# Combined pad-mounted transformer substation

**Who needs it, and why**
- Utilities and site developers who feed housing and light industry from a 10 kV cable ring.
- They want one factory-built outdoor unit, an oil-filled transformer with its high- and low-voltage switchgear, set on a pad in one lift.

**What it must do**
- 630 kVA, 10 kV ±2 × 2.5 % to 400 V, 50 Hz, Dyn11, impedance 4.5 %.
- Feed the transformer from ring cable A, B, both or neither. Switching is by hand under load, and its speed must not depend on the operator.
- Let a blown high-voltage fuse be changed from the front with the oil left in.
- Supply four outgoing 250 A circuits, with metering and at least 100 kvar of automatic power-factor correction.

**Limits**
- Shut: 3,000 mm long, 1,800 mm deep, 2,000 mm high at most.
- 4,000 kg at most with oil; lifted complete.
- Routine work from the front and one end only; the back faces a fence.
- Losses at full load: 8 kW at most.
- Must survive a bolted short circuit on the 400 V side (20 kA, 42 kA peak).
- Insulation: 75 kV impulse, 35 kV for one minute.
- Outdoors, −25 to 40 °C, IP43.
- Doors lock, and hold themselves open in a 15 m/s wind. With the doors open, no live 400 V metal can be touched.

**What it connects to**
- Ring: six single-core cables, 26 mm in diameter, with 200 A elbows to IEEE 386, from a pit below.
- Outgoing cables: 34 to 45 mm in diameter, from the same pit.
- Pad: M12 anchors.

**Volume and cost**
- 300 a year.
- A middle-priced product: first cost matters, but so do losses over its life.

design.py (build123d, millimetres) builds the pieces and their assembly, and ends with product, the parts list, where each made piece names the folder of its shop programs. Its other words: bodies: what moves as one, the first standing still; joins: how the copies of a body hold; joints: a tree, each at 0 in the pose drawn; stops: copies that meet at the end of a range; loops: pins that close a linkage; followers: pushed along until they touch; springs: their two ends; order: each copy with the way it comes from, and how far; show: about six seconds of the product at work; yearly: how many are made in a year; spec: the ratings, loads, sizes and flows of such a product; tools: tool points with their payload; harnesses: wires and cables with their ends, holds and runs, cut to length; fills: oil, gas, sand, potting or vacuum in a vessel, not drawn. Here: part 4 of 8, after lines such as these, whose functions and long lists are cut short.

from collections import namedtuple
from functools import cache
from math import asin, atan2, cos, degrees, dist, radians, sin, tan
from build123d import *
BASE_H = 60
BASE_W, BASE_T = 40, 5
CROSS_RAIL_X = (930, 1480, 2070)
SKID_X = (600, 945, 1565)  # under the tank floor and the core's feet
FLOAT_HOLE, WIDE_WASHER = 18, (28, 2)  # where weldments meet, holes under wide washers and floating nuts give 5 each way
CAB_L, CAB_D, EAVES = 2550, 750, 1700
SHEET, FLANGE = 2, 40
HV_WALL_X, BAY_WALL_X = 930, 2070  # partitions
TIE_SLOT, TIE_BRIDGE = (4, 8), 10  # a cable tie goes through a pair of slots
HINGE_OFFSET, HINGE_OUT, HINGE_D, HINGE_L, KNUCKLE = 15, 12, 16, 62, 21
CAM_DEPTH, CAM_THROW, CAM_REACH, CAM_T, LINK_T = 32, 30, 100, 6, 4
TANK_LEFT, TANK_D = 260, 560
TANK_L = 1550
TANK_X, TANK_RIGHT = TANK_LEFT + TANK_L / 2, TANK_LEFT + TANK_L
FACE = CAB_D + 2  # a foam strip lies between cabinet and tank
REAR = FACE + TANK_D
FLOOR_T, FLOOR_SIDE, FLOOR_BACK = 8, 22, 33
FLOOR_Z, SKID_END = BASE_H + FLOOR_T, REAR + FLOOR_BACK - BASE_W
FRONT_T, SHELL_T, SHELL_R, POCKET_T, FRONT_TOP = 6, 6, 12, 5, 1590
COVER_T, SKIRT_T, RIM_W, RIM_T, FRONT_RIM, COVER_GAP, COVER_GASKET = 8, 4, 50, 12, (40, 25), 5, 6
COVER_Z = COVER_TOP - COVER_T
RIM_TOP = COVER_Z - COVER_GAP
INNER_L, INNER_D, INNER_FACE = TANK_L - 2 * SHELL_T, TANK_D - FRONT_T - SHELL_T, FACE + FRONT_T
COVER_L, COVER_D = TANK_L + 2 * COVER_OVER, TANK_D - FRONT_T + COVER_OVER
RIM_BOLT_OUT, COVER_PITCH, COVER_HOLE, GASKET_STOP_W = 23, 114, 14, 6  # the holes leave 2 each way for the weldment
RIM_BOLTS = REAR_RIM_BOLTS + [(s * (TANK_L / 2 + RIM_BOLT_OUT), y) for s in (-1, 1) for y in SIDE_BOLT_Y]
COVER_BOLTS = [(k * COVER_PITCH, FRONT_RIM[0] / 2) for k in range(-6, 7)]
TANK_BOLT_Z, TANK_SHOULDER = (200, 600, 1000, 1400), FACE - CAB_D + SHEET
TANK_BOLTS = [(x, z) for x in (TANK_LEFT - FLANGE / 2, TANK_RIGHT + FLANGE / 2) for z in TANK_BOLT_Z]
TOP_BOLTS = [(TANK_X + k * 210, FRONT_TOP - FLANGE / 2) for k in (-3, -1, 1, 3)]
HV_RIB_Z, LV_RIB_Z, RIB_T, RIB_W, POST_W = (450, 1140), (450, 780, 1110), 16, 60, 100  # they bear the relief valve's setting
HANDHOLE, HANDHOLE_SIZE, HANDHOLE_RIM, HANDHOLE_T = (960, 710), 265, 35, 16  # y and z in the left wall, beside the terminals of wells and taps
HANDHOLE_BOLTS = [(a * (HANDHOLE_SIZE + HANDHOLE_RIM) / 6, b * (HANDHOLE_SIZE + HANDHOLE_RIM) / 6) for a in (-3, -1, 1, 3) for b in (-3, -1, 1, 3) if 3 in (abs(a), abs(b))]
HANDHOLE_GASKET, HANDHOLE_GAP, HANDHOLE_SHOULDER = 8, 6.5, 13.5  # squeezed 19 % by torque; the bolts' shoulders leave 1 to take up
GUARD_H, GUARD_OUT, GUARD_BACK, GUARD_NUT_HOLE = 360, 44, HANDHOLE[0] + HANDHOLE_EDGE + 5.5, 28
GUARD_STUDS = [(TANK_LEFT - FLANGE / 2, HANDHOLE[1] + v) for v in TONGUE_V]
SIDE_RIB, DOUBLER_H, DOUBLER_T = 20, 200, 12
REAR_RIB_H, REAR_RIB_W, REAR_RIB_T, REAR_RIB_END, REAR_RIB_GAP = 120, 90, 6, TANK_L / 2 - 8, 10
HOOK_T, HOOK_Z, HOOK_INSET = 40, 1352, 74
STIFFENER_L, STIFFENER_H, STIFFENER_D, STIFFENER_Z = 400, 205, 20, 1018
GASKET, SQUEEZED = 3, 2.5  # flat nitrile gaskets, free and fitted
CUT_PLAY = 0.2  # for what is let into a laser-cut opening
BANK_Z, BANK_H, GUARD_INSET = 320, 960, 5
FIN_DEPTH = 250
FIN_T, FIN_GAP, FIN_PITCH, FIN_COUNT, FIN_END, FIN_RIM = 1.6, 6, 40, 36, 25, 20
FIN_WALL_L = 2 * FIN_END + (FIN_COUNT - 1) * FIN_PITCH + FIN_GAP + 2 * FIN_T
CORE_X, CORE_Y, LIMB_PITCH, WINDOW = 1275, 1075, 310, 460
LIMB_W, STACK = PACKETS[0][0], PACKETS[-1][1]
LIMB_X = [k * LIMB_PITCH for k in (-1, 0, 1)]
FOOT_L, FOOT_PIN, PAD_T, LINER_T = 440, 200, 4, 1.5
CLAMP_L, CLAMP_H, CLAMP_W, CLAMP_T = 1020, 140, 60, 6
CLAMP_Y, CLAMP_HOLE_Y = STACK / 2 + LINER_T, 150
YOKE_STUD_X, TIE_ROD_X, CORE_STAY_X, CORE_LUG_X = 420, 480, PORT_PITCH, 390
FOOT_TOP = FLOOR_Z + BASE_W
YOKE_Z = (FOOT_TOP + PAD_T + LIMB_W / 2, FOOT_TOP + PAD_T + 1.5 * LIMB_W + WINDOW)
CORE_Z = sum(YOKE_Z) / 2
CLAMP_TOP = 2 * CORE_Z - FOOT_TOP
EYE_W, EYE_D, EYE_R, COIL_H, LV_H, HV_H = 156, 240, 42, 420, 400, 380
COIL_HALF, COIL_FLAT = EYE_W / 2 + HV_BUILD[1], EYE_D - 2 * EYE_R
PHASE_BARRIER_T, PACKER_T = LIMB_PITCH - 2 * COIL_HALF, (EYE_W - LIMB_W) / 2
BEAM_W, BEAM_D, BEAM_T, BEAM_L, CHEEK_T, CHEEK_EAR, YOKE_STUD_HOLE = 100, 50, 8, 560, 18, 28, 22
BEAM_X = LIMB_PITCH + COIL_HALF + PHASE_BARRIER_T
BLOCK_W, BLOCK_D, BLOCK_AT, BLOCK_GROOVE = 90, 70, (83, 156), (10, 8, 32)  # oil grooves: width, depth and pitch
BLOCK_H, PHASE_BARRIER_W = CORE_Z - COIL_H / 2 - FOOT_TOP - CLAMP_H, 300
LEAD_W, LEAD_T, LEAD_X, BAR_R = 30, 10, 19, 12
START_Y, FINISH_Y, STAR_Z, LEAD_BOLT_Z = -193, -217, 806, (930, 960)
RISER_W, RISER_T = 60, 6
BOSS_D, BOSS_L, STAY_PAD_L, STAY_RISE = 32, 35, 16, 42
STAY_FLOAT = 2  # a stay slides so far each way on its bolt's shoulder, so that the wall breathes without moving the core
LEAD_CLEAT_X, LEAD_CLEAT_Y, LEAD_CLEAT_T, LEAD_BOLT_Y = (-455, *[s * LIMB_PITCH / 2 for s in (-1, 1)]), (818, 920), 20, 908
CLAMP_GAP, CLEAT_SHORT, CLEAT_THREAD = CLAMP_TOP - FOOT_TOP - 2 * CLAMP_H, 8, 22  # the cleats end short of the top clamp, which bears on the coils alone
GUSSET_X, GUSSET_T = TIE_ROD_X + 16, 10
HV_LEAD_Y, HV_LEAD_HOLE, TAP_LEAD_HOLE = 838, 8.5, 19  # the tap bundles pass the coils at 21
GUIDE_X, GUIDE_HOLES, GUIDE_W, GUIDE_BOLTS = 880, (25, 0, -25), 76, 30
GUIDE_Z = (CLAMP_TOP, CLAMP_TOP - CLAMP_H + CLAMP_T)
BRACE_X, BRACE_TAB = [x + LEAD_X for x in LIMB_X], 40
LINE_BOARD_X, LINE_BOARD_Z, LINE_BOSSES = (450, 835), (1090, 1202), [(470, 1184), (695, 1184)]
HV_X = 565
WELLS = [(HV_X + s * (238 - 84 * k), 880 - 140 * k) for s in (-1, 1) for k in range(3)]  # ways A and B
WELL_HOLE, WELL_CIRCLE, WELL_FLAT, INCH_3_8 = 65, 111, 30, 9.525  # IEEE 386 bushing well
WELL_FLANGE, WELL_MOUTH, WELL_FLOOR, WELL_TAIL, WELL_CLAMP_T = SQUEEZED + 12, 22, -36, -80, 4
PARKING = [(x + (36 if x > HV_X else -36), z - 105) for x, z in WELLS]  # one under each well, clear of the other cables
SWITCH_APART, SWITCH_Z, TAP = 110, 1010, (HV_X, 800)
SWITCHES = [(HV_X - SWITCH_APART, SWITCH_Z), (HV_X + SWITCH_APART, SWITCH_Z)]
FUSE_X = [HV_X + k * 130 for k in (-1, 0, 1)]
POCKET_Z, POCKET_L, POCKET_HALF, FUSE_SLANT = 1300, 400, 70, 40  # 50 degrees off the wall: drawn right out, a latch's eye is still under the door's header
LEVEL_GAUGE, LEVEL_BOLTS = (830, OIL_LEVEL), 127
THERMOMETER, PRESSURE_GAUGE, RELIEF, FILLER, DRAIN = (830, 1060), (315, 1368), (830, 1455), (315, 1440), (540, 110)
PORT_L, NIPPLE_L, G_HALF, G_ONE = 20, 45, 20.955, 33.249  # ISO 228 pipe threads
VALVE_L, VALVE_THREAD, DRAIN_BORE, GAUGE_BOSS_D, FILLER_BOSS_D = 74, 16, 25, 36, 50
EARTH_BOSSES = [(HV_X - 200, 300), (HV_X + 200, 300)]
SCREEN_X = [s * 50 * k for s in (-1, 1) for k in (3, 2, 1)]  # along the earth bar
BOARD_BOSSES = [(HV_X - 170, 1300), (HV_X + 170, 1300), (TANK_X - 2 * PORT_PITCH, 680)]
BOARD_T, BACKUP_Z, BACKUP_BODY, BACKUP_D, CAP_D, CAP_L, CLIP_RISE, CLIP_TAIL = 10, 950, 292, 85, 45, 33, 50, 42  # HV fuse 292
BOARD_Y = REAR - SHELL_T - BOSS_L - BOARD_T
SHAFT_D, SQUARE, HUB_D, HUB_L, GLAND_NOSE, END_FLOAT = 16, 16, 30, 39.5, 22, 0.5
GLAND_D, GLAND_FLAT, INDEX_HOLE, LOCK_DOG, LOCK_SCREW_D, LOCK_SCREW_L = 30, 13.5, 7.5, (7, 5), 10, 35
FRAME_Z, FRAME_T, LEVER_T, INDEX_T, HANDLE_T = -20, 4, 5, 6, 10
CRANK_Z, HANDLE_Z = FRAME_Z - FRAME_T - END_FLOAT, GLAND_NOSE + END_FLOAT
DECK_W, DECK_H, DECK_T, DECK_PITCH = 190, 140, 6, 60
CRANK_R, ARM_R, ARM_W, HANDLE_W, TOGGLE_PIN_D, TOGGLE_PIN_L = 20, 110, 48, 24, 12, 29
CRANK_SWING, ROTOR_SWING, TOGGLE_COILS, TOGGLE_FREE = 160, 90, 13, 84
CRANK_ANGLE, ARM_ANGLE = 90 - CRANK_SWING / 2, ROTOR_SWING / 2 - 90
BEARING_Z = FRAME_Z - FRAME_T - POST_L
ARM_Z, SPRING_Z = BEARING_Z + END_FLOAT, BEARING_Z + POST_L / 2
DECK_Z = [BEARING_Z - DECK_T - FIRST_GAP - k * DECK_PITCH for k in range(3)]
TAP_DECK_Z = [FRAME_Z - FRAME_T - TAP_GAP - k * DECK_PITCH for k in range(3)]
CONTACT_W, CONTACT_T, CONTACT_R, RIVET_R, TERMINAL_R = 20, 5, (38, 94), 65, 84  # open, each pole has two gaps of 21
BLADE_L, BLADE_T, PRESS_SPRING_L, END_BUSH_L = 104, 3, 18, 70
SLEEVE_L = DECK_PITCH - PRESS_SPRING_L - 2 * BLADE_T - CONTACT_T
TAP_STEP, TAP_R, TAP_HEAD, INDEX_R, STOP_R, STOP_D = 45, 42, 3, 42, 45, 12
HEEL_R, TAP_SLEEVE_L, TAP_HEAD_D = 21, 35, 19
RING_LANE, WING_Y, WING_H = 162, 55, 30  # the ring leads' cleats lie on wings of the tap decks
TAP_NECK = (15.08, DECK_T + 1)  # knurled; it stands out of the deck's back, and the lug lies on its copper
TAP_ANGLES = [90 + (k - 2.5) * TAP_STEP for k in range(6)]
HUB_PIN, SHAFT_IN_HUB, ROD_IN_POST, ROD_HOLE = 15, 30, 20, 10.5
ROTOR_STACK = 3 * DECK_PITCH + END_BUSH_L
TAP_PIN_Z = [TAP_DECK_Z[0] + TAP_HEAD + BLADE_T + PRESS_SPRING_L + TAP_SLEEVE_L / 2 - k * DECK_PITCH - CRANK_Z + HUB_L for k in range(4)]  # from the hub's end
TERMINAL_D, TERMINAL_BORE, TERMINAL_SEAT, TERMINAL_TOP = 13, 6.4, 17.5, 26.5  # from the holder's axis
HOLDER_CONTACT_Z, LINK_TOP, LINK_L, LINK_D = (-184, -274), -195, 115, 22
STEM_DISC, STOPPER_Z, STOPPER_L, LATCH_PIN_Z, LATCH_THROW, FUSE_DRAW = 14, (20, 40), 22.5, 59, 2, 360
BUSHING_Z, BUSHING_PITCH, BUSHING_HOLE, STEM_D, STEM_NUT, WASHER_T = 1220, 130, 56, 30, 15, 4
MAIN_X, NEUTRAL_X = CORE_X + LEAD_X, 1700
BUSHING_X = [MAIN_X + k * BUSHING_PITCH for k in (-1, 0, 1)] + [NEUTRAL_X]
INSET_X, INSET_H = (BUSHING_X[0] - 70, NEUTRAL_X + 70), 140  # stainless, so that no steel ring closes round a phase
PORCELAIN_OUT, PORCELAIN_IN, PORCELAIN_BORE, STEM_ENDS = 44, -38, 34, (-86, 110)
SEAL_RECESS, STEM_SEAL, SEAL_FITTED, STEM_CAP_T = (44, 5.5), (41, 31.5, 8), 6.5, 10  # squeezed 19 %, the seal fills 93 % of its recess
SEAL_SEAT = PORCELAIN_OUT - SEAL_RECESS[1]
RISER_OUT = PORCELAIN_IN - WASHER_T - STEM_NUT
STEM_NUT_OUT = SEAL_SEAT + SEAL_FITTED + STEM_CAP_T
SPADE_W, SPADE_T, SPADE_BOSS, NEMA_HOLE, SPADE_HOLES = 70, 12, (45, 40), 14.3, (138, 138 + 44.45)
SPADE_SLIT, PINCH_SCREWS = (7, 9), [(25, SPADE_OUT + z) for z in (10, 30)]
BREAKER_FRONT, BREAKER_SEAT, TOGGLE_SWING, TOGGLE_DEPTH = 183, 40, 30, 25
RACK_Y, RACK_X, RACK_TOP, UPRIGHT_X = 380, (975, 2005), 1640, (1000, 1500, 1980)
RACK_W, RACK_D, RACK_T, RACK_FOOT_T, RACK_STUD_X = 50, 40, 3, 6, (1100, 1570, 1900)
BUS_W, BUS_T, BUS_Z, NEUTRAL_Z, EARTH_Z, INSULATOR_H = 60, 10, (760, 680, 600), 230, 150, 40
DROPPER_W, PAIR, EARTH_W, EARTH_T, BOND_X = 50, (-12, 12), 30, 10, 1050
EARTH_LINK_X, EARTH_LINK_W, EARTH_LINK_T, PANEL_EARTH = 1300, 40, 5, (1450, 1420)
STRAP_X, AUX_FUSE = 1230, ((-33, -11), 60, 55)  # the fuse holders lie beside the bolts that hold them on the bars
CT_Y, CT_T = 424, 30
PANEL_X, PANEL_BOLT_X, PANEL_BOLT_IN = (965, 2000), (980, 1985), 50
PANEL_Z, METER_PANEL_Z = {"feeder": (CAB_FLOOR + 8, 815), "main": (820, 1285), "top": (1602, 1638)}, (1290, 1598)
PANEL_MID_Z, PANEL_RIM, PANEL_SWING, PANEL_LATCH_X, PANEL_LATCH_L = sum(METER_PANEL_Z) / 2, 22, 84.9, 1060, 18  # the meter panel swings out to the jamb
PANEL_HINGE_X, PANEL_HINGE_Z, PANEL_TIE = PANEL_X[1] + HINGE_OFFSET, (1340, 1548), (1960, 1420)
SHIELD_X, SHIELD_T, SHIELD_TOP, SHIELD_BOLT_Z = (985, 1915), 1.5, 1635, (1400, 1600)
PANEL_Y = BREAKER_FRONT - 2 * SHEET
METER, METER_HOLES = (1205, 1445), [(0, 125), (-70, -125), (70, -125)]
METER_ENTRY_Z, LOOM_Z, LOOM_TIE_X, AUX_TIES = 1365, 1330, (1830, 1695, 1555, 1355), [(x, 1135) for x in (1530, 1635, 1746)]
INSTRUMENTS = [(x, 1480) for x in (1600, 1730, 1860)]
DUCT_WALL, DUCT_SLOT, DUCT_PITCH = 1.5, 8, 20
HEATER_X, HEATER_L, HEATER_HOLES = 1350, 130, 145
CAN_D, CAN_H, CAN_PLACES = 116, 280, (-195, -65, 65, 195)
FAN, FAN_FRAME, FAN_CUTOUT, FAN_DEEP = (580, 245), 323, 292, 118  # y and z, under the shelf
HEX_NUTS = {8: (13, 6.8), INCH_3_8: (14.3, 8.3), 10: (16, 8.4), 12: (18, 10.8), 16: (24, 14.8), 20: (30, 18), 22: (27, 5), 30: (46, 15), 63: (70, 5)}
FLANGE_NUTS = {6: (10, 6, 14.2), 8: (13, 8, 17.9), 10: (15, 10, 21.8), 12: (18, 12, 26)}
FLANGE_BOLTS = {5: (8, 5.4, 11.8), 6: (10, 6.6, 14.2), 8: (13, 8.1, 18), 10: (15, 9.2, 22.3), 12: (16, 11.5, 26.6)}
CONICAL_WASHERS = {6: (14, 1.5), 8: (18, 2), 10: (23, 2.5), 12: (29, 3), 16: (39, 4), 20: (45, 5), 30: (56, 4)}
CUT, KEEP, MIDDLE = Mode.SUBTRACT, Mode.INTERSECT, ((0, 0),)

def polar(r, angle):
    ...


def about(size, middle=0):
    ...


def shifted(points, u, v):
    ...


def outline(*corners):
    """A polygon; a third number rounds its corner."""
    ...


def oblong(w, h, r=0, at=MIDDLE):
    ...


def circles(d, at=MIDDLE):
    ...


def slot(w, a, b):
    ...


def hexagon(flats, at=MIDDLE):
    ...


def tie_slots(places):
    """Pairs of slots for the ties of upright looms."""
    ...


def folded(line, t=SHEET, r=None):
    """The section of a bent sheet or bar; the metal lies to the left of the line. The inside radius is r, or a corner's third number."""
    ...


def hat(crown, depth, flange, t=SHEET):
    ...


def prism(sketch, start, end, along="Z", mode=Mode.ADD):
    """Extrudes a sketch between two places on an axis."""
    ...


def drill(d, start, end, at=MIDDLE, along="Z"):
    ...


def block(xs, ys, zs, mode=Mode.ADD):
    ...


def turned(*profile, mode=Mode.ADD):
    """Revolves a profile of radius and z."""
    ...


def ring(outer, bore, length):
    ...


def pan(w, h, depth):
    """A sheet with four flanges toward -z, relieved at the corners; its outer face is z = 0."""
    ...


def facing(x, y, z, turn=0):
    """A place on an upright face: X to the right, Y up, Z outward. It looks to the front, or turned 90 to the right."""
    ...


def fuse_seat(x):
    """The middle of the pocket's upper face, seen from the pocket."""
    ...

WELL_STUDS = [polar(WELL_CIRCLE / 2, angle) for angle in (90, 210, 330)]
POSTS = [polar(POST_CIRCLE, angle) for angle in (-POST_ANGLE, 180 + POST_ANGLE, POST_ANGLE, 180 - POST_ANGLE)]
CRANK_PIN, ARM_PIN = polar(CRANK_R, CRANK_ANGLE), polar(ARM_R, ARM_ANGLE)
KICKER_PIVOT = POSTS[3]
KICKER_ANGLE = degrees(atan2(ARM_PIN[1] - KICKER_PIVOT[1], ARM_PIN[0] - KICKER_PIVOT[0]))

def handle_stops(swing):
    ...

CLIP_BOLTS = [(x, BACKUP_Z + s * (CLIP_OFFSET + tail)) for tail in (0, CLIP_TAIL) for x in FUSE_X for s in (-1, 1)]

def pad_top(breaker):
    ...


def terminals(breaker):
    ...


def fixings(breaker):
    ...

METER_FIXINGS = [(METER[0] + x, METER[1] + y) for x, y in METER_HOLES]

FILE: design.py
def make_meter_panel():
    """A pan with its rim forward, hinged on the right; its origin is the lower left corner of its face."""
    corner, (w, h) = (PANEL_X[0], METER_PANEL_Z[0]), (high - low for low, high in (PANEL_X, METER_PANEL_Z))
    latch = shifted([(PANEL_LATCH_X, PANEL_MID_Z)], *corner)
    tray = pan(w, h, PANEL_RIM)
    with BuildPart() as panel:
        with Locations(Pos(w / 2, h / 2, -SHEET) * FLIP):
            add(tray)
        prism(oblong(92, 92, at=shifted(INSTRUMENTS, *corner)), -SHEET, 0, mode=CUT)  # cutout 92
        drill(6.4, -SHEET, 0, shifted(METER_FIXINGS, *corner))
        drill(8, -SHEET, 0, shifted([PANEL_EARTH], *corner))
        prism(oblong(110, 30, 10, shifted([(METER[0], METER_ENTRY_Z)], *corner)), -SHEET, 0, mode=CUT)  # the meter is wired from behind
        prism(tie_slots(shifted([PANEL_TIE], *corner)), -SHEET, 0, mode=CUT)
        prism(oblong(*TIE_SLOT[::-1], 1, shifted([(x, z) for x in LOOM_TIE_X for z in about(TIE_BRIDGE + TIE_SLOT[0], LOOM_Z)], *corner)), -SHEET, 0, mode=CUT)
        prism(latch_shape(CUT_PLAY, latch), -SHEET, 0, mode=CUT)
        drill(6.6, w - SHEET, w, [(z - corner[1], HINGE_OUT - SHEET) for z in PANEL_HINGE_Z], "X")
    return panel.part


def make_meter_shield():
    """The floor and the back of the meters' compartment: with the panel open, it keeps hands from the incoming bars, which the main breaker leaves live."""
    low = METER_PANEL_Z[0]
    with BuildPart() as shield:
        prism(folded([(PANEL_Y + 8 - RACK_Y, 0), (0, 0), (0, SHIELD_TOP - low)], SHIELD_T), *SHIELD_X, "X")
        drill(7, -SHIELD_T, 0, [(x, z - low) for x in UPRIGHT_X[:2] for z in SHIELD_BOLT_Z], "Y")
    return shield.part


# ---- Bought LV gear; the mounting face of each lies on z = 0


def make_breaker_case(b):
    pivot, reach = b.d - TOGGLE_DEPTH, 5 / cos(radians(TOGGLE_SWING / 2))
    mouth = reach + TOGGLE_DEPTH * sin(radians(TOGGLE_SWING / 2)) / cos(radians(TOGGLE_SWING / 2))
    with BuildPart() as case:
        prism(oblong(b.w, b.h, 3), 0, b.d)
        prism(oblong(0.74 * b.pitch, 0.12 * b.h, at=terminals(b)), 0.3 * b.d, b.d, mode=CUT)
        drill(b.screw + 1, 0.3 * b.d - 14, b.d, terminals(b))
        drill(5.4, 0, b.d, fixings(b))
        drill(10, BREAKER_SEAT, b.d, fixings(b))
        prism(outline((-reach, pivot), (reach, pivot), (mouth, b.d), (-mouth, b.d)), *about(b.pitch / 2 + 0.4), "X", CUT)
        drill(14.2, *about(b.pitch / 2 + 0.4), [(0, pivot)], "X")
    return case.part


def make_breaker_pads(b):
    with BuildPart() as pads:
        prism(oblong(0.72 * b.pitch, 0.11 * b.h, at=terminals(b)), 0.3 * b.d, pad_top(b))
        drill(b.screw, 0, b.d, terminals(b))
    return pads.part


def make_breaker_toggle(b):
    with BuildPart() as toggle:
        prism(circles(14), *about(b.pitch / 2), "X")
        prism(slot(10, (0, 0), (0, TOGGLE_DEPTH + b.d / 5)), *about(b.pitch / 2), "X")
    return toggle.part


def make_busbar_insulator():
    with BuildPart() as post:
        prism(circles(32), 0, INSULATOR_H)
        with BuildSketch(Plane.XY.offset(12)):
            RegularPolygon(20, 8)
        extrude(amount=16)
        prism(circles(8), -10, 0)
        drill(8, INSULATOR_H - 14, INSULATOR_H)
    return post.part


def make_auxiliary_fuse():
    """Its tag lies on the busbar, so that no wire runs ahead of the fuse."""
    xs, high, deep = AUX_FUSE
    with BuildPart() as holder:
        block(xs, about(high), (0, deep - 15))
        block(xs, about(high - 20), (0, deep))
        block((xs[1], 10), about(20), (0, SHEET))
        drill(9, 0, SHEET)
    return holder.part


def make_current_transformer():
    with BuildPart() as case:
        prism(oblong(95, 109, 6, [(0, 8)]), 0, CT_T)
        block((-30, 30), (12, 20), (-14, 0))  # two screws in this lug press the bar
        prism(oblong(BUS_W + 0.5, BUS_T + 0.5), 0, CT_T, mode=CUT)  # CT window
        drill(5, 12, 20, [(x, -7) for x in about(40)], "Y")
    return case.part


def make_energy_meter():
    with BuildPart() as meter:
        prism(oblong(170, 230, 8), 0, 75)
        prism(oblong(110, 45, 3, [(0, 50)]), 73, 75, mode=CUT)
        prism(circles(10, [(-20, 5), (20, 5)]), 75, 77)
        block(about(170), (-115, -50), (60, 75), CUT)  # terminal cover and its sealing screws
        prism(circles(8, [(-60, -85), (60, -85)]), 60, 64)
        prism(oblong(20, 30, 4, METER_HOLES), 0, 4)
        drill(5.5, 0, 4, METER_HOLES)
    return meter.part


def make_panel_instrument():
    with BuildPart() as body:
        prism(oblong(96, 96), 0, 12)  # meter 96
        prism(oblong(77, 60, at=[(0, 8)]), 11.5, 12, mode=CUT)
        prism(oblong(12, 7, 2, [(x, -35) for x in (-27, -9, 9, 27)]), 12, 13)  # keys
        prism(oblong(91, 91), -60, 0)
        prism(outline((-46.6, -SHEET), (-45, -14), (45, -14), (46.6, -SHEET)), -8, 8, "Y")  # clips
    return body.part


def make_din_rail(length):
    with BuildPart() as rail:  # DIN rail 35 x 7.5
        prism(folded([(-17.5, 6.5), (-13.5, 6.5), (-13.5, 0), (13.5, 0), (13.5, 6.5), (17.5, 6.5)], 1, 0.4), *about(length), "X")
        prism(oblong(15, 5.3, 2.6, [(x, 0) for x in range(25 - length // 2, length // 2, 25)]), 0, 1, mode=CUT)
    return rail.part


def make_din_device(w, h, d, nose, shoulder, ways, control=None):
    columns = [(k + 0.5) * w / ways - w / 2 for k in range(ways)]
    with BuildPart() as case:  # DIN foot
        prism(oblong(w, h), 0, shoulder + 5.5)
        prism(oblong(w, nose), 0, d + 5.5)
        prism(oblong(w, 32), 0, 5.5, mode=CUT)
        prism(oblong(w, 35.2), 4.3, 5.5, mode=CUT)
        drill(min(7, w - 2.2), shoulder, shoulder + 5.5, [(x, y) for x in columns for y in about((h + nose) / 2)])  # terminal screws
        if control == "lever":
            prism(slot(6, (0, d + 3), (8, d + 12)), *about(w - 8), "X")
        elif control == "dial":
            prism(circles(18), d + 5.5, d + 9.5)
        elif control == "flags":
            prism(oblong(10, 6, at=[(x, 8) for x in columns]), d + 4.5, d + 5.5, mode=CUT)
    return case.part


DIN_DEVICES = {  # width, height, depth, nose, shoulder, ways, what is on the nose
    "Auxiliary breaker": (71.2, 85, 68, 45, 44, 4, "lever"), "Control breaker": (71.2, 85, 68, 45, 44, 4, "lever"),
    "Lighting breaker": (35.6, 85, 68, 45, 44, 2, "lever"), "Step breaker": (53.4, 85, 68, 45, 44, 3, "lever"),
    "Distribution block": (45, 96, 50, 45, 44, 4), "Contactor": (55, 114, 130, 68.4, 91, 3, "flags"), "Hygrostat": (33, 85, 58, 45, 44, 2, "dial"),
    "Surge protector": (54, 90, 66, 45, 44, 3, "flags"), "Rail terminal": (6.2, 47.7, 42, 33.4, 31.5, 1), "Rail end stop": (9.5, 45, 30, 20, 22, 1),
}
DIN_DEVICES |= {"Fan breaker": DIN_DEVICES["Lighting breaker"], "Thermostat": DIN_DEVICES["Hygrostat"]}
RAIL_ROWS = [
    ["Rail end stop", *["Rail terminal"] * 5, "Control breaker", "Hygrostat", "Lighting breaker", "Thermostat", "Fan breaker", "Auxiliary breaker", "Rail end stop"],
    ["Rail end stop", *["Distribution block"] * 3, *["Step breaker"] * 4, "Rail end stop"],
    ["Rail end stop", *["Contactor"] * 4, "Rail end stop"],
    ["Rail end stop", "Surge protector", "Rail end stop"],
]


def rail_edges(row):
    """Where the devices of a row meet, from its middle."""
    widths = [DIN_DEVICES[name][0] for name in row]
    return [sum(widths[:k]) - sum(widths) / 2 for k in range(len(row) + 1)]


def make_capacitor():
    with BuildPart() as can:
        turned((0, -16), (6, -16), (6, 0), (CAN_D / 2, 0, 4), (CAN_D / 2, CAN_H, 2), (0, CAN_H))
        prism(oblong(54, 40, 3), CAN_H, CAN_H + 35)
    return can.part


def make_heater():
    with BuildPart() as heater:
        prism(oblong(HEATER_HOLES + 15, 60, 3), 0, 4)
        prism(oblong(HEATER_L, 20), 0, 22)
        prism(oblong(HEATER_L, 2, at=[(0, s * y) for s in (-1, 1) for y in (15, 22, 29)]), 0, 30)
        drill(5.5, 0, 4, [(x, 0) for x in about(HEATER_HOLES)])
    return heater.part


def make_filter_fan():
    """It snaps into its cutout; the grille comes off for a new mat."""
    with BuildPart() as fan:
        prism(oblong(FAN_FRAME, FAN_FRAME, 8), 0, 25)
        prism(oblong(FAN_CUTOUT - 20, 10, at=[(0, 20 * k) for k in range(-6, 7)]), 15, 25, mode=CUT)
        prism(oblong(FAN_CUTOUT - 1, FAN_CUTOUT - 1), -30, 0)
        prism(outline((-FAN_CUTOUT / 2 - 0.6, -SHEET), (1 - FAN_CUTOUT / 2, -14), (FAN_CUTOUT / 2 - 1, -14), (FAN_CUTOUT / 2 + 0.6, -SHEET)), -8, 8, "Y")  # clips
        prism(circles(230) - circles(224) + circles(90), -FAN_DEEP, -30)
        block(about(50), (113, FAN_CUTOUT / 2 - 6), (-60, -30))  # terminals
    return fan.part


def latch_shape(play=0, at=MIDDLE):
    """The usual cutout of a quarter-turn latch, 22 with flats of 20."""
    with BuildSketch() as sketch:
        with Locations(*at):
            Circle((22 + play) / 2)
            Rectangle(20 + play, 30, mode=KEEP)
    return sketch.sketch


def make_panel_latch():
    with BuildPart() as body:
        prism(circles(28), 0, 5)
        prism(latch_shape(), 0.2 - PANEL_LATCH_L, 0)
        drill(14.1, -PANEL_LATCH_L, 0)
        drill(18.2, 0, 5)
    return body.part


def make_panel_latch_insert():
    end = -PANEL_LATCH_L - LINK_T + 0.2
    with BuildPart() as insert:
        turned((0, -PANEL_LATCH_L), (7, -PANEL_LATCH_L), (7, 0), (9, 0), (9, 5), (0, 5))
        prism(oblong(2, 18), 2, 5, mode=CUT)
        prism(oblong(8, 8), end, -PANEL_LATCH_L)
        drill(6, end, end + 12)
    return insert.part


def make_panel_latch_cam():
    """Cranked forward, to bear behind the left cover rail."""
    grip = -SHEET - RACK_T
    with BuildPart() as cam:
        prism(folded([(10, -PANEL_LATCH_L), (-15, -PANEL_LATCH_L), (-24, grip), (-45, grip)], LINK_T, 2), *about(19), "Y")
        prism(oblong(8.1, 8.1), -PANEL_LATCH_L - LINK_T, -PANEL_LATCH_L, mode=CUT)
    return cam.part


def make_wiring_duct(duct):
    """With its lid on; in the gaps the fingers are broken out for a loom."""
    slots = [(x, duct.h / 2) for x in range(DUCT_PITCH - duct.length // 2, duct.length // 2, DUCT_PITCH)]
    with BuildPart() as trunking:
        prism(oblong(duct.length, duct.w), 0, duct.h)
        prism(oblong(duct.length, duct.w - 2 * DUCT_WALL), DUCT_WALL, duct.h - DUCT_WALL, mode=CUT)
        prism(oblong(DUCT_SLOT, duct.h - 12, at=slots), *about(duct.w), "Y", CUT)
        for xs in duct.gaps:
            block(xs, (0, duct.w / 2), (6, duct.h - 6), CUT)
    return trunking.part


# ---- Standard parts


@cache
def make_hex_nut(d, high=None):
    flats, high = HEX_NUTS[d][0], high or HEX_NUTS[d][1]
    with BuildPart() as nut:
        prism(hexagon(flats), 0, high)
        drill(d, 0, high)
    return nut.part


@cache
def make_flange_nut(d):
    flats, high, flange = FLANGE_NUTS[d]
    with BuildPart() as nut:
        prism(circles(flange), 0, 0.2 * d)
        prism(hexagon(flats), 0, high)
        drill(d, 0, high)
    return nut.part


@cache
def make_flange_bolt(d, length):
    flats, high, flange = FLANGE_BOLTS[d]
    with BuildPart() as bolt:
        prism(circles(flange), 0, 0.2 * d)
        prism(hexagon(flats), 0, high)
        prism(circles(d), -length, 0)
    return bolt.part


@cache
def make_socket_screw(d, length):
    with BuildPart() as screw:
        prism(circles({4: 7, 5: 8.5, 6: 10, 8: 13, 10: 16, 12: 18}[d]), 0, d)
        prism(hexagon(0.8 * d), d / 2, d, mode=CUT)
        prism(circles(d), -length, 0)
    return screw.part


@cache
def make_pan_screw():
    with BuildPart() as screw:
        turned((0, -10), (2.5, -10), (2.5, 0), (4.75, 0), (4.75, 1.7), (2.85, 3.7), (0, 3.7))
    return screw.part


@cache
def make_shoulder_screw():
    """The shoulder's end is z = 0."""
    with BuildPart() as screw:
        turned((0, -6), (3, -6), (3, 0), (4, 0), (4, LINK_T + 0.7), (6.5, LINK_T + 0.7), (6.5, LINK_T + 5), (0, LINK_T + 5))
        prism(hexagon(4), LINK_T + 2, LINK_T + 5, mode=CUT)
    return screw.part


def make_shoulder_bolt(d, thread, shoulder_d, shoulder):
    """Its shoulder stops the squeeze of a gasket."""
    with BuildPart() as bolt:
        add(make_flange_bolt(d, shoulder + thread))
        prism(circles(shoulder_d), -shoulder, 0)
    return bolt.part


@cache
def make_stud(d, length):
    with BuildPart() as stud:
        prism(circles(d), 0, length)
    return stud.part


def make_tie_bolt(length):
    with BuildPart() as bolt:
        prism(hexagon(16), 0, 15)
        prism(circles(10), -length, 0)
    return bolt.part


def make_well_stud():
    """It goes through the tank's front from behind, and its head is seal-welded."""
    with BuildPart() as stud:
        turned((0, -3), (12, -3), (12, 0), (INCH_3_8 / 2, 0), (INCH_3_8 / 2, 38), (0, 38))
    return stud.part


@cache
def make_sprung_nut(d):
    """A nut with a captive conical spring washer."""
    outer, thick = CONICAL_WASHERS[d]
    with BuildPart() as nut:
        add(ring(outer, d + 0.5, thick))
        with Locations((0, 0, thick)):
            add(make_hex_nut(d))
    return nut.part


def make_sprung_screw(d, length):
    """A socket screw with a captive conical spring washer."""
    outer, thick = CONICAL_WASHERS[d]
    with BuildPart() as screw:
        prism(circles(outer), 0, thick)
        with Locations((0, 0, thick)):
            add(make_socket_screw(d, length))
    return screw.part


@cache
def make_grooved_pin():
    """The grooves swell its middle third."""
    with BuildPart() as pin:
        prism(circles(5), 0, 30)
        prism(circles(5.08), 10, 20)
    return pin.part


def make_locking_screw():
    """Its dog enters the index plate, on which the end of its thread bears at z = 0."""
    head = LOCK_SCREW_L - LOCK_DOG[1]
    with BuildPart() as screw:
        prism(circles(LOCK_DOG[0]), -LOCK_DOG[1], 0)
        prism(circles(LOCK_SCREW_D), 0, head)
        prism(hexagon(13), head, head + 7)
    return screw.part


@cache
def make_clinch_stud():
    """Its ribbed neck is pressed into the sheet, behind which the head lies."""
    with BuildPart() as stud:
        turned((0, -1.8), (6.25, -1.8), (6.25, 0), (4.04, 0), (4.04, SHEET), (4, SHEET), (4, 20), (0, 20))
    return stud.part


def make_stay_washer():
    """Its friction keeps the door from drifting in still air."""
    return ring(16, 8.4, 0.5)


@cache
def make_clinch_nut():
    with BuildPart() as nut:
        turned((2.5, -0.9), (3.2, -0.9), (3.2, 0), (4.35, 0), (4.35, 2), (2.5, 2))
    return nut.part


def make_cage_nut():
    with BuildPart() as nut:
        prism(hat(35, 9.5, 8, 1.5), *about(32), "Y")
        prism(oblong(24, 24), 0, 8)
        drill(10, 0, 8)
        drill(FLOAT_HOLE, 8, 9.5)
    return nut.part


def with_wide_washer(fastener, bore):
    """A bolt or nut with a captive washer in place of its flange."""
    with BuildPart() as part:
        add(fastener)
        add(ring(WIDE_WASHER[0], bore, WIDE_WASHER[1]))
    return part.part


def make_tank_bolt():
    return with_wide_washer(make_shoulder_bolt(6, FRONT_T, 8, TANK_SHOULDER), 8)


def make_partition_bolt():
    return with_wide_washer(make_flange_bolt(8, 16), 8)


def make_roof_nut():
    return with_wide_washer(make_flange_nut(8), 8)


def make_rivet(grip):
    with BuildPart() as rivet:
        turned((0, 3), (2.5, 2.3), (4.4, 0), (2.5, 0), (2.5, -grip), (4.4, -grip), (2.5, -grip - 2.3), (0, -grip - 3))
    return rivet.part


def make_o_ring():
    with BuildPart() as seal:
        Torus(7.25, 1.25)
    return seal.part


# ---- Where each copy stands

FLIP, ABOUT_Y, ABOUT_Z, STAND = Rot(180, 0, 0), Rot(0, 180, 0), Rot(0, 0, 180), Rot(-90, 0, 0)
DUCT_LADDERS = ("LV duct ladder", "Inner duct ladder", "Outer duct ladder", "HV duct ladder")


def on_tank(x, z, out=0):
    return facing(x, FACE - out, z)


def stacked(places, *heights):
    return [place * Pos(0, 0, z) for place in places for z in heights]


def spread(places, points, z=0):
    return [place * Pos(u, v, z) for place in places for u, v in points]


def behind(places, depth=0):
    return [place * Pos(0, 0, -depth) * FLIP for place in places]


def bar_joints(name, heads_and_grips):
    return {f"{name} bolt": [head for head, grip in heads_and_grips], f"{name} nut": [head * Pos(0, 0, -grip) * FLIP for head, grip in heads_and_grips]}

def tank_places():
    mid_y, skid_y, cover = FACE + TANK_D / 2, (CAB_D + SKID_END) / 2, Pos(TANK_X, INNER_FACE, COVER_Z)
    handhole = [facing(TANK_LEFT, *HANDHOLE, -90)]
    guard_studs = [on_tank(*p) for p in GUARD_STUDS]
    rear_ribs = [Pos(TANK_X, REAR, z) for z in about(BANK_H + 2 * REAR_RIB_GAP + REAR_RIB_H, BANK_Z + BANK_H / 2)]
    valve = on_tank(*DRAIN, NIPPLE_L - VALVE_THREAD + VALVE_L / 2) * Rot(0, 90, 180)
    return {
        "Base long rail": [Pos(CAB_L / 2, 0), Pos(CAB_L / 2, CAB_D) * ABOUT_Z],
        "Base end rail": [Pos(0, CAB_D / 2) * Rot(0, 0, -90), Pos(CAB_L, CAB_D / 2) * Rot(0, 0, 90)],
        "Base cross rail": [Pos(x, CAB_D / 2) * Rot(0, 0, -90) for x in CROSS_RAIL_X],
        "Tank skid": [Pos(x, skid_y) * Rot(0, 0, -90) for x in (TANK_LEFT - FLOOR_SIDE, *SKID_X)] + [Pos(TANK_RIGHT + FLOOR_SIDE, skid_y) * Rot(0, 0, 90)],
        "Tank rear rail": [Pos(TANK_X, SKID_END)],
        "Tank floor": [Pos(TANK_X, FACE, BASE_H)],
        "Floor pin": [Pos(CORE_X + s * LIMB_PITCH, CORE_Y + s * FOOT_PIN, FLOOR_Z) for s in (-1, 1)],
        "Tank shell": [Pos(TANK_X, INNER_FACE, FLOOR_Z)],
        "Tank front": [on_tank(TANK_X, FLOOR_Z)],
        "Bushing plate": [on_tank(sum(INSET_X) / 2, BUSHING_Z)],
        "Fuse pocket": [on_tank(HV_X, POCKET_Z)],
        "Pocket end": [on_tank(x, POCKET_Z) for x in about(POCKET_L + POCKET_T, HV_X)],
        "Tank post": [Pos(HV_WALL_X + SHEET, FACE, FLOOR_Z)],
        "HV rib": [Pos(HV_WALL_X + SHEET, FACE, z) for z in HV_RIB_Z],
        "LV rib": [Pos(HV_WALL_X + SHEET + RIB_T, FACE, z) for z in LV_RIB_Z],
        "Side rib": [Pos(x + SIDE_RIB / 2, INNER_FACE, HV_RIB_Z[0]) for x in (TANK_LEFT + SHELL_T, TANK_RIGHT)],  # the right one outside, clear of the coils' end beam
        "Rear rib": rear_ribs,
        "Rib cap": spread(rear_ribs, [(x, 0) for x in about(2 * (REAR_RIB_END - REAR_RIB_W + SHELL_R))]),
        "Hook doubler": [Pos(x, INNER_FACE, RIM_TOP - FRONT_RIM[1]) for x in about(INNER_L - DOUBLER_T, TANK_X)],
        "Side stiffener": [facing(TANK_LEFT, mid_y, STIFFENER_Z, -90), facing(TANK_RIGHT, mid_y, STIFFENER_Z, 90)],
        "Lifting hook": [Pos(x, y, HOOK_Z) * Rot(0, 0, turn) for x, turn in ((TANK_LEFT, 180), (TANK_RIGHT, 0)) for y in (FACE + HOOK_INSET, REAR - HOOK_INSET)],
        "Rear rim": [Pos(TANK_X, REAR - SHELL_T, RIM_TOP)],
        "Side rim": [Pos(x, INNER_FACE, RIM_TOP - RIM_T / 2) * Rot(0, turn, 0) for x, turn in zip(about(INNER_L, TANK_X), (180, 0))],
        "Front rim": [Pos(TANK_X, INNER_FACE, RIM_TOP)],
        "Gasket stop": [Pos(TANK_X, INNER_FACE + y, RIM_TOP) for y in (0, INNER_D + RIM_W - GASKET_STOP_W)],
        "Side gasket stop": [Pos(x, INNER_FACE + INNER_D / 2, RIM_TOP) * Rot(0, 0, turn) for x, turn in zip(about(INNER_L + 2 * RIM_W, TANK_X), (-90, 90))],
        "Handhole frame": handhole,
        "Handhole gasket": stacked(handhole, HANDHOLE_T + (HANDHOLE_GAP - HANDHOLE_GASKET) / 2),
        "Handhole cover": stacked(handhole, HANDHOLE_T + HANDHOLE_GAP),
        "Handhole bolt": spread(handhole, HANDHOLE_BOLTS, HANDHOLE_T + HANDHOLE_GAP + COVER_T),
        "Handhole guard": [facing(TANK_LEFT - GUARD_OUT, (INNER_FACE + GUARD_BACK) / 2, HANDHOLE[1], -90)],
        "Guard stud": stacked(guard_studs, -FRONT_T - SHEET),
        "Guard nut": guard_studs,
        "Fin wall": [Pos(TANK_X - FIN_WALL_L / 2, REAR, BANK_Z)],
        "Fin stay": [Pos(TANK_X + (k - (FIN_COUNT - 1) / 2) * FIN_PITCH, REAR + FIN_DEPTH / 2, BANK_Z + BANK_H / 2) for k in range(FIN_COUNT)],
        "Fin tie": [Pos(TANK_X, REAR + FIN_DEPTH, z) for z in about(BANK_H - 4 * FIN_RIM, BANK_Z + BANK_H / 2)],
        "Fin guard": [Pos(x, REAR, BANK_Z + BANK_H / 2) * Rot(0, turn, 0) for x, turn in zip(about(TANK_L - 2 * GUARD_INSET, TANK_X), (0, 180))],
        "Wall boss": [facing(x, REAR - SHELL_T, z) for x, z in BOARD_BOSSES] + [on_tank(*p) for p in (*EARTH_BOSSES, (STRAP_X, EARTH_Z))]
        + behind([on_tank(*p) for p in LINE_BOSSES], FRONT_T),
        "Stay pad": [facing(CORE_X + s * CORE_STAY_X, REAR - SHELL_T, CLAMP_TOP + STAY_RISE) for s in (-1, 1)],
        "Gauge boss": [on_tank(*p) for p in (THERMOMETER, PRESSURE_GAUGE, RELIEF)],
        "Filler boss": [on_tank(*FILLER)],
        "Drain nipple": [on_tank(*DRAIN)],
        "Parking stand": [on_tank(*p) for p in PARKING],
        "Drip tray": [Pos(HV_X, FACE - 70, POCKET_Z - 140) * FLIP],
        "Tank seal": [on_tank(TANK_X, FLOOR_Z, (FACE - CAB_D) / 2)],
        "Tank bolt": [facing(x, CAB_D - SHEET, z) for x, z in TANK_BOLTS + TOP_BOLTS],
        "Cover gasket": stacked([cover], -COVER_GAP / 2),
        "Tank cover": [cover],
        "Rear skirt": [cover * Pos(0, COVER_D)],
        "Side skirt": [cover * Pos(x, 0) for x in about(COVER_L - SKIRT_T)],
        "Cover lug": [cover * Pos(x, COVER_D / 2, COVER_T) for x in about(800)],
        "Rim bolt": behind(spread([cover], RIM_BOLTS), COVER_GAP + RIM_T),
        "Cover bolt": spread([cover], COVER_BOLTS, COVER_T),
        "Level gauge": [on_tank(*LEVEL_GAUGE)],
        "Level gauge nut": behind([on_tank(LEVEL_GAUGE[0], z) for z in about(LEVEL_BOLTS, LEVEL_GAUGE[1])], FRONT_T),
        "Thermometer": [on_tank(*THERMOMETER, PORT_L)],
        "Pressure gauge": [on_tank(*PRESSURE_GAUGE, PORT_L)],
        "Relief valve": [on_tank(*RELIEF, PORT_L)],
        "Screw plug": [on_tank(*FILLER, PORT_L), on_tank(*DRAIN, NIPPLE_L - VALVE_THREAD + VALVE_L)],
        "Drain valve": [valve],
        "Drain lever": [valve * Rot(0, 0, -90)],
        "HV earth bar": [on_tank(HV_X, EARTH_BOSSES[0][1], BOSS_L)],
        "Earth bolt": [on_tank(*p, BOSS_L + EARTH_T) for p in EARTH_BOSSES],
        "Screen bolt": [on_tank(HV_X + x, EARTH_BOSSES[0][1], BOSS_L + EARTH_T) for x in SCREEN_X],
    }


def active_places():
    core = Pos(CORE_X, CORE_Y)
    sides = [core * ABOUT_Z, core]
    coils = [core * Pos(x, 0, CORE_Z) for x in LIMB_X]
    ends = [side * Pos(BEAM_X, 0, CORE_Z) for side in sides]
    clamp_z = (FOOT_TOP + CLAMP_H / 2, CLAMP_TOP - CLAMP_H / 2)
    corners = lambda x: [(a * x, b * CLAMP_HOLE_Y) for a in (-1, 1) for b in (-1, 1)]
    riser_bolts = [(facing(CORE_X + x + LEAD_X, CORE_Y + FINISH_Y - LEAD_T, z), LEAD_T + RISER_T) for x in LIMB_X for z in LEAD_BOLT_Z]
    riser_bolts += [(facing(NEUTRAL_X, CORE_Y + START_Y, z), 2 * RISER_T) for z in LEAD_BOLT_Z]
    risers = [[Pos(x, FACE - RISER_OUT, BUSHING_Z)] for x in BUSHING_X]
    return {
        "Outer limb": [coils[0], coils[2] * ABOUT_Z],
        "Centre limb": [coils[1]],
        "Yoke": [core * Pos(0, 0, YOKE_Z[0]), core * Pos(0, 0, YOKE_Z[1]) * ABOUT_Y],
        "Yoke clamp": [side * Pos(0, CLAMP_Y, z) * Rot(0, turn, 0) for z, turn in ((FOOT_TOP, 0), (CLAMP_TOP, 180)) for side in sides],
        "Clamp liner": [side * Pos(0, CLAMP_Y - LINER_T / 2, z) for z in clamp_z for side in sides],
        "Core lug": [side * Pos(s * CORE_LUG_X, CLAMP_Y + 15, CLAMP_TOP) for side in sides for s in (-1, 1)],
        "Clamp gusset": [side * Pos(s * GUSSET_X, CLAMP_Y + CLAMP_T, z) for z in clamp_z for side in sides for s in (-1, 1)],
        "Yoke stud": [facing(CORE_X + s * YOKE_STUD_X, CORE_Y + 155, z) for z in clamp_z for s in (-1, 1)],
        "Yoke nut": [side * facing(s * YOKE_STUD_X, CLAMP_Y + CLAMP_T, z, 180) for z in clamp_z for side in sides for s in (-1, 1)],
        "Core tie rod": spread([core], corners(TIE_ROD_X), CORE_Z - 405),
        "Core tie nut": spread([core], corners(TIE_ROD_X), CLAMP_TOP) + behind(spread([core], corners(TIE_ROD_X), FOOT_TOP)),
        "Core foot": [core * Pos(s * LIMB_PITCH, 0, FOOT_TOP) for s in (-1, 1)],
        "Foot pad": [core * Pos(s * LIMB_PITCH, 0, FOOT_TOP) for s in (-1, 1)],
        "Foot bolt": spread([core], corners(LIMB_PITCH), FOOT_TOP + CLAMP_T),
        "Foot nut": behind(spread([core], corners(LIMB_PITCH), FOOT_TOP), BASE_T),
        "Core stay": [core * Pos(s * CORE_STAY_X, 0, CLAMP_TOP) for s in (-1, 1)],
        "Core stay bolt": spread([core], corners(CORE_STAY_X), CLAMP_TOP + CLAMP_T),
        "Stay pad bolt": [facing(CORE_X + s * CORE_STAY_X, REAR - SHELL_T - STAY_PAD_L - CLAMP_T - 2 * STAY_FLOAT, CLAMP_TOP + STAY_RISE) for s in (-1, 1)],
        "Core stay nut": behind(spread([core], corners(CORE_STAY_X), CLAMP_TOP), CLAMP_T),
        "Coil former": coils,
        "LV winding": coils,
        "LV end ring": stacked(coils, *about((COIL_H + LV_H) / 2)),
        **dict.fromkeys(DUCT_LADDERS, coils),
        "Coil barrier": coils,
        "HV winding": coils,
        "HV end ring": stacked(coils, *about((COIL_H + HV_H) / 2)),
        "Phase barrier": [coil * Pos(COIL_HALF, 0) for coil in [*coils, coils[0] * ABOUT_Z]],
        "Limb packer": spread(coils, [(x, 0) for x in about(LIMB_W + PACKER_T)]),
        "End beam": spread(ends, [(BEAM_D / 2, y) for y in about(BEAM_W)]),
        "Beam cheek": spread(ends, [(0, y) for y in about(2 * BEAM_W + CHEEK_T)]),
        "Coil block": [coil * end * Pos(a * BLOCK_AT[0], b * BLOCK_AT[1], -(COIL_H + BLOCK_H) / 2) for coil in coils for end in (Pos(), FLIP) for a in (-1, 1) for b in (-1, 1)],
        "Start lead": [coil * Pos(-LEAD_X, 0) for coil in coils],
        "Finish lead": [coil * Pos(LEAD_X, 0) for coil in coils],
        "Lead cleat": [facing(CORE_X + x, HV_LEAD_Y, CORE_Z, 90) for x in LEAD_CLEAT_X],
        "Lead guide": [Pos(GUIDE_X, LEAD_BOLT_Y, z) for z in GUIDE_Z],
        "Lead brace": [Pos(CORE_X, LEAD_BOLT_Y, CLAMP_TOP)],
        "Brace bolt": [Pos(CORE_X + x, LEAD_BOLT_Y, CLAMP_TOP + LEAD_CLEAT_T) for x in BRACE_X],
        "Lead cleat bolt": behind([Pos(CORE_X + x, LEAD_BOLT_Y, CORE_Z) for x in LEAD_CLEAT_X], CLAMP_GAP / 2 + CLAMP_T),
        "Lead cleat stud": [Pos(CORE_X + x, LEAD_BOLT_Y, CORE_Z + CLAMP_GAP / 2 - CLEAT_SHORT - CLEAT_THREAD + 2) for x in LEAD_CLEAT_X],
        "Lead guide bolt": [Pos(x, LEAD_BOLT_Y, z + LEAD_CLEAT_T) for z in GUIDE_Z for x in about(GUIDE_BOLTS, GUIDE_X)],
        "Star bar": [core * Pos(0, START_Y, STAR_Z)],
        **dict(zip(("Riser A", "Riser B", "Riser C", "Neutral riser"), risers)),
        "Riser braid": [core * Pos(x + LEAD_X, FINISH_Y, LEAD_BOLT_Z[0]) for x in LIMB_X],
        "Neutral braid": [Pos(NEUTRAL_X, CORE_Y + START_Y + RISER_T, LEAD_BOLT_Z[0])],
        **bar_joints("Riser", riser_bolts),
    }


def bushing_places():
    wells, bushings, bulge = [on_tank(*p) for p in WELLS], [on_tank(x, BUSHING_Z) for x in BUSHING_X], (SQUEEZED - GASKET) / 2
    return {
        "Well stud": spread(wells, WELL_STUDS, -FRONT_T),
        "Well gasket": stacked(wells, bulge),
        "Bushing well": wells,
        "Well conductor": wells,
        "Well clamp": stacked(wells, WELL_FLANGE),
        "Well clamp nut": spread(wells, WELL_STUDS, WELL_FLANGE + WELL_CLAMP_T),
        "Well terminal nut": behind(wells, -WELL_TAIL),
        "Bushing insert": wells,
        "Elbow": wells,
        "Elbow bail": wells,
        "Bushing stem": bushings,
        "Outer porcelain": bushings,
        "Inner porcelain": bushings,
        "Bushing gasket": stacked(bushings, bulge) + behind(bushings, FRONT_T + bulge),
        "Stem seal": stacked(bushings, SEAL_SEAT + (SEAL_FITTED - STEM_SEAL[2]) / 2),
        "Stem cap": stacked(bushings, SEAL_SEAT + SEAL_FITTED),
        "Stem washer": behind(bushings, -PORCELAIN_IN),
        "Stem nut": stacked(bushings, STEM_NUT_OUT) + behind(bushings, WASHER_T - PORCELAIN_IN),
        "Stem lock nut": behind(bushings, RISER_T - RISER_OUT),
        "Spade": bushings,
        "Pinch screw": [bushing * Pos(x, SPADE_BOSS[0] / 2, z) * STAND for bushing in bushings for x, z in PINCH_SCREWS],
    }


def switch_places():
    switches, tap = [on_tank(*p) for p in SWITCHES], [on_tank(*TAP)]
    glands = switches + tap
    shafts = [gland * Rot(0, 0, angle) for gland, angle in zip(glands, (CRANK_ANGLE, CRANK_ANGLE, 90))]
    hubs = stacked(switches, ARM_Z - HUB_L) + stacked(tap, CRANK_Z - HUB_L)
    decks, tap_decks = stacked(switches, *DECK_Z), stacked(tap, *TAP_DECK_Z)
    tap_contacts = spread(tap_decks, [polar(TAP_R, angle) for angle in TAP_ANGLES])
    contacts = [place * Rot(0, 0, turn) for place in decks for turn in (180, 0)]
    links = stacked([on_tank(HV_X, SWITCH_Z, CONTACT_T)], *DECK_Z)
    outer, inner, tail = SWITCH_APART + TERMINAL_R, SWITCH_APART - TERMINAL_R, DECK_Z[2] - DECK_PITCH
    pull = (Vector(ARM_PIN) - Vector(CRANK_PIN)).normalized()
    kickers = [place * Rot(0, 0, KICKER_ANGLE) for place in spread(switches, [KICKER_PIVOT], CRANK_Z)]
    return {
        "Shaft gland": glands,
        "Gland gasket": behind(glands, FRONT_T + (SQUEEZED - GASKET) / 2),
        "Gland nut": stacked(glands, INDEX_T),
        "Switch frame": stacked(glands, FRAME_Z),
        "Operating shaft": shafts,
        "Shaft O-ring": stacked(glands, -8, 8),
        "Operating handle": stacked(shafts, HANDLE_Z),
        "Handle bolt": stacked(glands, HANDLE_Z + HANDLE_T),
        "Switch index plate": switches,
        "Tap index plate": tap,
        "Handle stop": spread(switches, handle_stops(CRANK_SWING)) + spread(tap, handle_stops(4 * TAP_STEP)),
        "Tap locking screw": spread(tap, [(0, INDEX_R)], INDEX_T),
        "Switch crank": stacked(shafts[:2], CRANK_Z),
        "Drive arm": [place * Rot(0, 0, ARM_ANGLE) for place in stacked(switches, ARM_Z)],
        "Toggle pin": behind(spread(switches, [CRANK_PIN], CRANK_Z)),
        "Arm pin": spread(switches, [ARM_PIN], ARM_Z),
        "Kicker": kickers,
        "Kicker hub": behind(kickers),
        "Rotor bush": behind(stacked(switches, BEARING_Z, tail)),
        "Toggle spring": [place * Plane(Vector(*CRANK_PIN, SPRING_Z) + pull * TOGGLE_PIN_D / 2, z_dir=pull).location for place in switches],
        "Rotor hub": hubs,
        "Rotor shaft": hubs[:2],
        "Tap shaft": hubs[2:],
        "Rotor pin": [place * Pos(0, -HUB_D / 2) * STAND for place in stacked(hubs[:2], HUB_PIN, -ROTOR_STACK - 2.5) + stacked(hubs[2:], HUB_PIN)],
        "Rotor sleeve": stacked(hubs[:2], *[-SLEEVE_L - k * DECK_PITCH for k in range(3)]),
        "Rotor end bush": stacked(hubs[:2], -ROTOR_STACK),
        "Contact spring": stacked(decks, CONTACT_T + BLADE_T),
        "Moving contact": stacked(decks, CONTACT_T, -BLADE_T),
        "Blade spacer": decks,
        "Switch tie rod": behind(spread(switches, POSTS, tail), DECK_T),
        "Tap tie rod": behind(spread(tap, POSTS, TAP_DECK_Z[2]), DECK_T),
        "Switch post": spread(glands, POSTS, BEARING_Z),
        "Bearing plate": stacked(switches, BEARING_Z, tail),
        "Switch spacer": spread(switches, POSTS, DECK_Z[0]),
        "Tap spacer": spread(tap, POSTS, TAP_DECK_Z[0]),
        "Deck spacer": spread(decks + tap_decks[:2], POSTS, -DECK_PITCH),
        "Switch deck": decks,
        "Fixed contact": contacts,
        "Arcing horn": contacts,
        "Arcing tip": stacked(contacts, CONTACT_T),
        "Contact rivet": spread(decks, [(-RIVET_R, 0), (RIVET_R, 0)], CONTACT_T),
        "Switch link": links,
        "Contact bolt": [link * Pos(x, 0, -CONTACT_T - DECK_T if x else 0) * FLIP for link in links for x in (-outer, -inner, 0, inner, outer)],
        "Contact nut": [link * Pos(x, 0, CONTACT_T if abs(x) < outer else 0) for link in links for x in (-outer, -inner, 0, inner, outer)],
        "Tap deck": tap_decks,
        "Ring cleat": [Pos(HV_X + s * RING_LANE, FACE - TAP_DECK_Z[1], TAP[1] + y + WING_H / 2) for s in (-1, 1) for y in (-WING_Y, WING_Y)],
        "Tap contact": tap_contacts,
        "Tap nut": behind(tap_contacts, TAP_NECK[1]),
        "Tap bridge": stacked(tap_decks, TAP_HEAD),
        "Bridge heel": spread(tap_decks, [(0, -HEEL_R)], TAP_HEAD + BLADE_T),
        "Tap spring": stacked(tap_decks, TAP_HEAD + BLADE_T),
        "Tap thrust washer": stacked(tap, CRANK_Z),
        "Tap sleeve": stacked(hubs[2:], *[z - TAP_SLEEVE_L / 2 for z in TAP_PIN_Z]),
        "Tap pin": [place * Pos(0, -HUB_D / 2) * STAND for place in stacked(hubs[2:], *TAP_PIN_Z)],
    }


def fuse_places():
    seats, board = [on_tank(HV_X, POCKET_Z) * fuse_seat(x) for x in FUSE_X], lambda x, z: facing(x, BOARD_Y, z)
    return {
        "Fuse holder": seats,
        "Holder collar": seats,
        "Holder gasket": stacked(seats, (SQUEEZED - GASKET) / 2),
        "Holder nut": behind(seats, POCKET_T),
        "Holder contact": stacked(seats, *HOLDER_CONTACT_Z),
        "Contact fingers": stacked(seats, *HOLDER_CONTACT_Z),
        "Holder terminal": [seat * Pos(0, TERMINAL_SEAT, z) * STAND for seat in seats for z in HOLDER_CONTACT_Z],
        "Holder screw": [seat * Pos(0, TERMINAL_TOP, z) * STAND for seat in seats for z in HOLDER_CONTACT_Z],
        "Carrier rod": seats,
        "Carrier stem": seats,
        "Carrier stopper": stacked(seats, sum(STOPPER_Z) / 2),
        "Carrier cap": seats,
        "Carrier latch": stacked(seats, LATCH_PIN_Z),
        "Latch pin": [seat * Pos(-15, 0, LATCH_PIN_Z) * Rot(0, 90, 0) for seat in seats],
        "Bayonet fuse": stacked(seats, LINK_TOP),
        "Fuse board": [board(HV_X, BACKUP_Z)],
        "Board bolt": [board(*p) for p in BOARD_BOSSES],
        "Line board": [on_tank(LINE_BOARD_X[0], LINE_BOARD_Z[0], -FRONT_T - BOSS_L)],
        "Line board bolt": behind([on_tank(*p) for p in LINE_BOSSES], FRONT_T + BOSS_L + BOARD_T),
        "Fuse clip": [board(x, z) * Rot(0, 0, 0 if z > BACKUP_Z else 180) for x, z in CLIP_BOLTS[:6]],
        "Clip bolt": stacked([board(*p) for p in CLIP_BOLTS], 3),
        "Clip nut": behind([board(*p) for p in CLIP_BOLTS], BOARD_T),
        "Backup fuse": [Pos(x, BOARD_Y - CLIP_RISE, BACKUP_Z) for x in FUSE_X],
    }
